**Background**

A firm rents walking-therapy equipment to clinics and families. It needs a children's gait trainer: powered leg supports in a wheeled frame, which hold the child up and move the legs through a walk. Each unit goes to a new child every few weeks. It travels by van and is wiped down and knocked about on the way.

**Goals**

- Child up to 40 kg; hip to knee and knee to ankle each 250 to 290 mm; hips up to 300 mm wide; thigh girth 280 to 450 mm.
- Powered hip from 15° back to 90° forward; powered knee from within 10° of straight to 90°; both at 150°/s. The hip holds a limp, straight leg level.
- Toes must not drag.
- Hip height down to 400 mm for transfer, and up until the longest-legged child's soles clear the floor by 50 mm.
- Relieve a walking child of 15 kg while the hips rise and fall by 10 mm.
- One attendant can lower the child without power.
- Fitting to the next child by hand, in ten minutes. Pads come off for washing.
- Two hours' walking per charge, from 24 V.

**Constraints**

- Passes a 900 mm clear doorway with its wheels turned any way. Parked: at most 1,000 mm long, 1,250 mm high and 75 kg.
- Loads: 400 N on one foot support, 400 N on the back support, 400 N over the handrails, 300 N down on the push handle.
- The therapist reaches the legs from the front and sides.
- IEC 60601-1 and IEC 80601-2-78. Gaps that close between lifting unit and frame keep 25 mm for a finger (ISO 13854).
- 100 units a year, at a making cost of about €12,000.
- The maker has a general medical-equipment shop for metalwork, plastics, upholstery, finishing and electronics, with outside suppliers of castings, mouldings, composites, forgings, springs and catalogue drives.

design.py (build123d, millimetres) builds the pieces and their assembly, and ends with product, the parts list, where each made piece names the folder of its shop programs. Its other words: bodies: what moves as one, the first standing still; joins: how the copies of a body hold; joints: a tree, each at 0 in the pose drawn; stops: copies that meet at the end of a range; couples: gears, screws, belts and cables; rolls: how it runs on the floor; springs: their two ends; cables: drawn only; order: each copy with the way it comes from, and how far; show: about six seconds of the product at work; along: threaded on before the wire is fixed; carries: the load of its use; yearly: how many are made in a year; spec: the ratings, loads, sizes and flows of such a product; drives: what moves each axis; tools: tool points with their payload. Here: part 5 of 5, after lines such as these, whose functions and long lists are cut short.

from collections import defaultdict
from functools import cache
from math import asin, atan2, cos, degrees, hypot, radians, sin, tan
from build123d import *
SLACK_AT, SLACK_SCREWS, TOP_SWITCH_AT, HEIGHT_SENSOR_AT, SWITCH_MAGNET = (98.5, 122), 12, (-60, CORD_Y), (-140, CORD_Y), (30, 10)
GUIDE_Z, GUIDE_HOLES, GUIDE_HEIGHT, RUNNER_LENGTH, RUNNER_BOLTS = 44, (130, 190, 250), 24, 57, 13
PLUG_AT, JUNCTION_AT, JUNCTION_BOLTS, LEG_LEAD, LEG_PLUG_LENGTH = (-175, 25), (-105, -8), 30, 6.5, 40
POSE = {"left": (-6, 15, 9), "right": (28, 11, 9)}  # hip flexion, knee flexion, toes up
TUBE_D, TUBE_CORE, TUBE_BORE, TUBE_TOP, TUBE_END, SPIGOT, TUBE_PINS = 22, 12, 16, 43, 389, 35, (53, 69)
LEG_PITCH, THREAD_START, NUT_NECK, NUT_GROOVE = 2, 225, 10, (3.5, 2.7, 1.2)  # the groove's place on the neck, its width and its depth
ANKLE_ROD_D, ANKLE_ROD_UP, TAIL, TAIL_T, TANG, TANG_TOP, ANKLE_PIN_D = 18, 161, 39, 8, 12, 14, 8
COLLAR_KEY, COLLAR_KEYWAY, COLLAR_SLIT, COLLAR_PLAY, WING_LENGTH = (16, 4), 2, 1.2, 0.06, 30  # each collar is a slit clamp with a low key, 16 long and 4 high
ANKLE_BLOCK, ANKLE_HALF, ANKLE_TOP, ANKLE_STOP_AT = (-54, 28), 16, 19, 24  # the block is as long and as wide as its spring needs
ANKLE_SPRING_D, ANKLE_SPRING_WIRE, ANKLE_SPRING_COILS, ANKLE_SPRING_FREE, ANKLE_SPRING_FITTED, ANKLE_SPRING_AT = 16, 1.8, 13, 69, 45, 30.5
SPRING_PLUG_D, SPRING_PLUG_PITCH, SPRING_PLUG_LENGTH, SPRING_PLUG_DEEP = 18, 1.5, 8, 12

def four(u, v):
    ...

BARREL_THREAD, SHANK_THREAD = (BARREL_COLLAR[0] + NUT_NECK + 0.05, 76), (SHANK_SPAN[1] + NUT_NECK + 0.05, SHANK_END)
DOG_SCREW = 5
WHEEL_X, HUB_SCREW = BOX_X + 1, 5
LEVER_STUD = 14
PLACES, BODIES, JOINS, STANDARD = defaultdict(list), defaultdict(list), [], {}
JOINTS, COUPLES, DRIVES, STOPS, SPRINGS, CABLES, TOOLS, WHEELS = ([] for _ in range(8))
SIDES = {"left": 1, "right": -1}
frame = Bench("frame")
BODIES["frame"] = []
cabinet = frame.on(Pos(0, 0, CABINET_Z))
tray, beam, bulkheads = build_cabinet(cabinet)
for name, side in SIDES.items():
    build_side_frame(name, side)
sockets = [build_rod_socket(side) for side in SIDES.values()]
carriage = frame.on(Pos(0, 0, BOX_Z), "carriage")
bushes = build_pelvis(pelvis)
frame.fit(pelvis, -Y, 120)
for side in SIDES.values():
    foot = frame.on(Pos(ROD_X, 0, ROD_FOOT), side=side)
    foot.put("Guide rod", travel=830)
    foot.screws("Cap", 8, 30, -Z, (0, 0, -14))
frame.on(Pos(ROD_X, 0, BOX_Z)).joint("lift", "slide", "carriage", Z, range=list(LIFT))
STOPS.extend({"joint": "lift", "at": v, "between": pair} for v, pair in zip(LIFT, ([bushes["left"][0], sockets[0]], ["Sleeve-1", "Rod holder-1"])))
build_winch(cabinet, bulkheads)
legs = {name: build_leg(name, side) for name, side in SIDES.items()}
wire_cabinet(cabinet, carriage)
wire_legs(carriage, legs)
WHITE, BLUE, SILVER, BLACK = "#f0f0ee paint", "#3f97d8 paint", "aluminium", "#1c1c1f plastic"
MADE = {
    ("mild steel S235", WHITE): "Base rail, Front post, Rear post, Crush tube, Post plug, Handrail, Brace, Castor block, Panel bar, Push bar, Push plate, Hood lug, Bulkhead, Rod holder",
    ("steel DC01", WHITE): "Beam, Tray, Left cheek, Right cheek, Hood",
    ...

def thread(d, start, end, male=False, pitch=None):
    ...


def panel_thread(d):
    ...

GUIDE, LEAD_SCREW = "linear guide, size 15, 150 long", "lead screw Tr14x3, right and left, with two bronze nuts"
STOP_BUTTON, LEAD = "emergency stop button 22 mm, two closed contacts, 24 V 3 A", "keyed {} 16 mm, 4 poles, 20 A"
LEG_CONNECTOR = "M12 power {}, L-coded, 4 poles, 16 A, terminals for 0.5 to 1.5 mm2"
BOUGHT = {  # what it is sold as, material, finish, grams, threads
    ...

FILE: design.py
    "Runner": (GUIDE, "steel", "steel", 150, [thread(4, (*q, GUIDE_HEIGHT), (*q, GUIDE_HEIGHT - 6)) for q in four(RUNNER_BOLTS, RUNNER_BOLTS)]),
    "Width screw": (LEAD_SCREW, "steel", "steel", 580), "Width nut": (LEAD_SCREW, "bronze", "bronze", 75),
    "Handwheel": ("solid handwheel 90 mm, bore 10", "PA6-GF30", BLACK, 85, [thread(5, (13, 0, HUB_SCREW), (5, 0, HUB_SCREW))]),
    "Lever": ("adjustable clamping lever M6 x 14", "zinc", "#b8b8bc paint", 30, [thread(6, (0, 0, LEVER_STUD), (0, 0, 0), True)]),
    "Star knob": ("star knob 28, with M6 brass bush", "PA6", BLACK, 12, [thread(6, (0, 0, 0), (0, 0, 12))]),
    "Dog screw": ("dog-point set screw ISO 4028 M4 x 5", "steel", "blackened steel", 0.3, [thread(4, (0, 0, DOG_SCREW), (0, 0, 1.25), True)]),
    "Thigh key": ("parallel key DIN 6885 A 6 x 6 x 20", "steel", "steel", 5.3), "Shank key": ("parallel key DIN 6885 A 6 x 6 x 14", "steel", "steel", 3.6),
    "Collar key": ("low parallel key DIN 6885-3 B 6 x 4 x 16", "steel", "steel", 3),
    "Wing screw": ("wing screw DIN 316 M5 x 30", "stainless steel", "stainless steel", 8, [thread(5, (0, 0, 0), (0, 0, -WING_LENGTH), True)]),
    "Buckle": ("side-release buckle 20 mm", "acetal (POM)", "#303034 plastic", 6),
    "Strap loop": ("die-cast loop for 70 mm strap", "zinc", "nickel", 22), "Narrow loop": ("die-cast loop for 60 mm strap", "zinc", "nickel", 19),
    "Strap adjuster": ("ladder lock for 40 mm webbing", "acetal (POM)", "#303034 plastic", 8), "Cuff spacer": ("spacer 4.3 x 8 x 2", "aluminium", "aluminium", 0.2),
    "Stop button": (STOP_BUTTON, "PC", "#f4c020 plastic", 35, panel_thread(22)), "Stop head": (STOP_BUTTON, "PC", "#e0283c plastic", 8),
    "Main switch": ("round panel switch 20 mm, 24 V 25 A", "PA6", BLACK, 15, panel_thread(20)),
    "Reset button": ("panel push button 12 mm, 24 V 1 A", "PA6", "#2a62c8 plastic", 6, panel_thread(12)),
    "Charge socket": ("charging socket 16 mm, 29.4 V 5 A", "PA6", BLACK, 12, panel_thread(16)),
    "Charge fuse": ("panel fuse holder 12 mm, with a 6.3 A fuse", "PA6", BLACK, 8, panel_thread(12)),
    "Top switch": ("magnetic limit switch M12, closed contact, opens 64 mm from its magnet, 24 V 0.5 A", "PA6", BLACK, 10, panel_thread(12)),
    "Height sensor": ("optical distance sensor M12, 30 to 600 mm, 5 V 20 mA", "PA6", BLACK, 10, panel_thread(12)),
    "Slack switch": ("slack-rope limit switch with roller lever, 24 V 1 A", "PA6", BLACK, 35, [thread(4, (s * SLACK_SCREWS, 0, 0), (s * SLACK_SCREWS, 0, 9)) for s in (-1, 1)]),
    "Leg socket": (LEG_CONNECTOR.format("panel socket"), "brass", "nickel", 12, [*panel_thread(12), thread(12, (0, 0, 2.5), (0, 0, 10), True, pitch=1)]),
    "Leg plug": (LEG_CONNECTOR.format("screw-locked plug"), "PA6", BLACK, 15, [thread(12, (0, 0, 2.5), (0, 0, 11), pitch=1)]),
    "Aerial": ("low panel aerial, 2.4 GHz", "PC", BLACK, 12, panel_thread(12)),
    "Lead socket": (LEAD.format("panel socket"), "PA6", BLACK, 14, [*panel_thread(16), thread(16, (0, 0, 2.5), (0, 0, 11), True, pitch=1)]),
    "Lead plug": (LEAD.format("screw-locked plug"), "PA6", BLACK, 25, [thread(16, (0, 0, 2.5), (0, 0, 12), pitch=1)]),
    **{f"Panel nut M{d}": (f"panel nut M{d}x1", "brass", "nickel", d / 5, [thread(d, (0, 0, 0), (0, 0, 3), pitch=1)]) for d in (12, 16, 20, 22)},
    "Battery": ("lithium-ion battery 24 V 15 Ah with protection board and thermistor, 30 A, and a separate charging lead that gives no current back", "ABS", "#26487c plastic", 2400),
    "Controller": ("gait controller with CAN and radio, 5 V 2 W", "aluminium", "dark grey paint", 140),
    "Brake resistor": ("braking resistor 6.8 ohm 50 W", "aluminium", "gold", 35),
    "Junction": ("distribution block for power and CAN, 24 V 20 A in, four outputs with 10 A fuses, bus terminator", "PA6", "#e07820 plastic", 45,
                 [thread(4, (s * JUNCTION_BOLTS, 0, 0), (s * JUNCTION_BOLTS, 0, 8)) for s in (-1, 1)]),
}
PIECES = {name: {"folder": name.lower().replace(" ", "_"), "material": material, "finish": finish} for (material, finish), names in MADE.items() for name in names.split(", ")}
PIECES["Inner panel"] = {**PIECES["Side panel"], "finish": WHITE}
PIECES.update({name: dict(zip(("bought", "material", "finish", "grams", "threads"), row)) for name, row in BOUGHT.items()})
PIECES.update({name: {"bought": bought} for name, bought in STANDARD.items()})
PIECES["Circlip"]["flexible"] = True
LEG_THREADS = {"Thigh tube": (TUBE_D, (TUBE_END, THREAD_START), True), "Barrel": (TUBE_D, BARREL_THREAD, False),
               "Ankle rod": (ANKLE_ROD_D, (ANKLE_ROD_UP, TANG_TOP), True), "Shank nut": (ANKLE_ROD_D, SHANK_THREAD, False)}
for name, (d, ends, male) in LEG_THREADS.items():
    PIECES[name]["threads"] = [thread(d, *[(0, 0, z) for z in ends], male, LEG_PITCH)]
PIECES["Spring plug"]["threads"] = [thread(SPRING_PLUG_D, (0, 0, 0), (0, 0, SPRING_PLUG_LENGTH), True, SPRING_PLUG_PITCH)]
for name, side in SIDES.items():
    ends = [(ANKLE_SPRING_AT, side * (ANKLE_BLOCK[0] + deep), 0) for deep in (0, SPRING_PLUG_DEEP)]
    PIECES[f"{name.title()} ankle block"]["threads"] = [thread(SPRING_PLUG_D, *ends, False, SPRING_PLUG_PITCH)]


def stride(*angles):
    """Hip and knee flexion, left and right, counted from the thigh tube."""
    joints = [(f"{name} {joint}", POSE[name][k]) for name in SIDES for k, joint in enumerate(("hip", "knee"))]
    return {joint: angle - drawn for (joint, drawn), angle in zip(joints, angles)}


GAIT = [stride(22, 62, 14, 20), stride(21, 10, -2, 16), stride(14, 20, 22, 62), stride(-2, 16, 21, 10)]  # on the floor the hips rise and fall 11 mm a step
product = {
    "name": "Children's gait-training exoskeleton",
    "yearly": 100,
    "pieces": PIECES, "bodies": dict(BODIES), "joins": JOINS, "joints": JOINTS, "stops": STOPS, "couples": COUPLES, "springs": SPRINGS,
    "drives": DRIVES, "tools": TOOLS,
    # Supply. 24 V, 30 A: battery -> main switch -> power board (fuse 20 A). 29.4 V, 5 A: charging socket -> charge fuse (6.3 A) -> the battery's charging lead.
    # Stop circuit, 24 V, 1 A: the stop button's two contacts feed two relays in series. The reset button sets a latch relay, which holds itself through both contacts for as long as the
    # controller is ready; on a fault the controller drops it. The controller precharges the drives' rail with one pulse, which the board ends after half a second, and which passes a 0.2 A
    # resettable fuse and 33 ohm, 7 W. If the rail has risen, it closes the two relays one after the other, and reads the voltage between and behind them, so it finds a welded contact.
    # 24 V behind the relays, 20 A: -> lead -> junction (a 10 A fuse each) -> leg sockets -> four driver boards (motor 7 A, 10 A peak, on two cores and contacts a rail and a phase; its Hall sensors
    # and thermistor plug into the board, and the joint's encoder lies on it); -> fuse 5 A -> lift bridge -> winch motor (2.5 A, cut at 4 A; its encoder and cam switch go to the controller); -> chopper ->
    # braking resistor. The top switch lies in the bridge's line for raising, and the slack switch in that for lowering. 5 V, 1 A, from the power board's converter ahead of the relays:
    # controller, with its aerial and the height sensor. CAN: controller -> power board -> lead -> junction -> driver boards, each with a crystal. The winch's load brake needs no current, and the
    # wheel behind the cabinet lowers the child without it; the joints have no brake, as the lift carries the child.
    # On each driver board three normally-on transistors, from the phases to the negative rail, short the motor's windings when power drops; the board's own supply holds them off.
    "cables": CABLES,
    "rolls": {"along": [0, -1, 0], "wheels": WHEELS},
    "order": frame.steps,
    "show": [{"move": {"lift": 45}, "seconds": 0.8},
             *[{"move": {**pose, "roll": 110 * (k + 1)}, "seconds": 0.55} for k, pose in enumerate(GAIT * 2)],
             {"move": {**stride(62, 75, 5, 10)}, "seconds": 0.7}, {"move": {**stride(*POSE["left"][:2], *POSE["right"][:2]), "lift": 0}, "seconds": 0.8}],
    "carries": [{"on": ["Backrest-1"], "newtons": 400}, {"on": ["Handrail-1", "Handrail-2"], "newtons": 400}],
    "spec": {"grams": 58000, "volts": 24, "size": [780, 900, 1095],
             "loads": [{"on": "Footplate-1", "newtons": 400, "way": [0, 0, -1]}, {"on": "Push bar-1", "newtons": 300, "way": [0, 0, -1]}]},
}
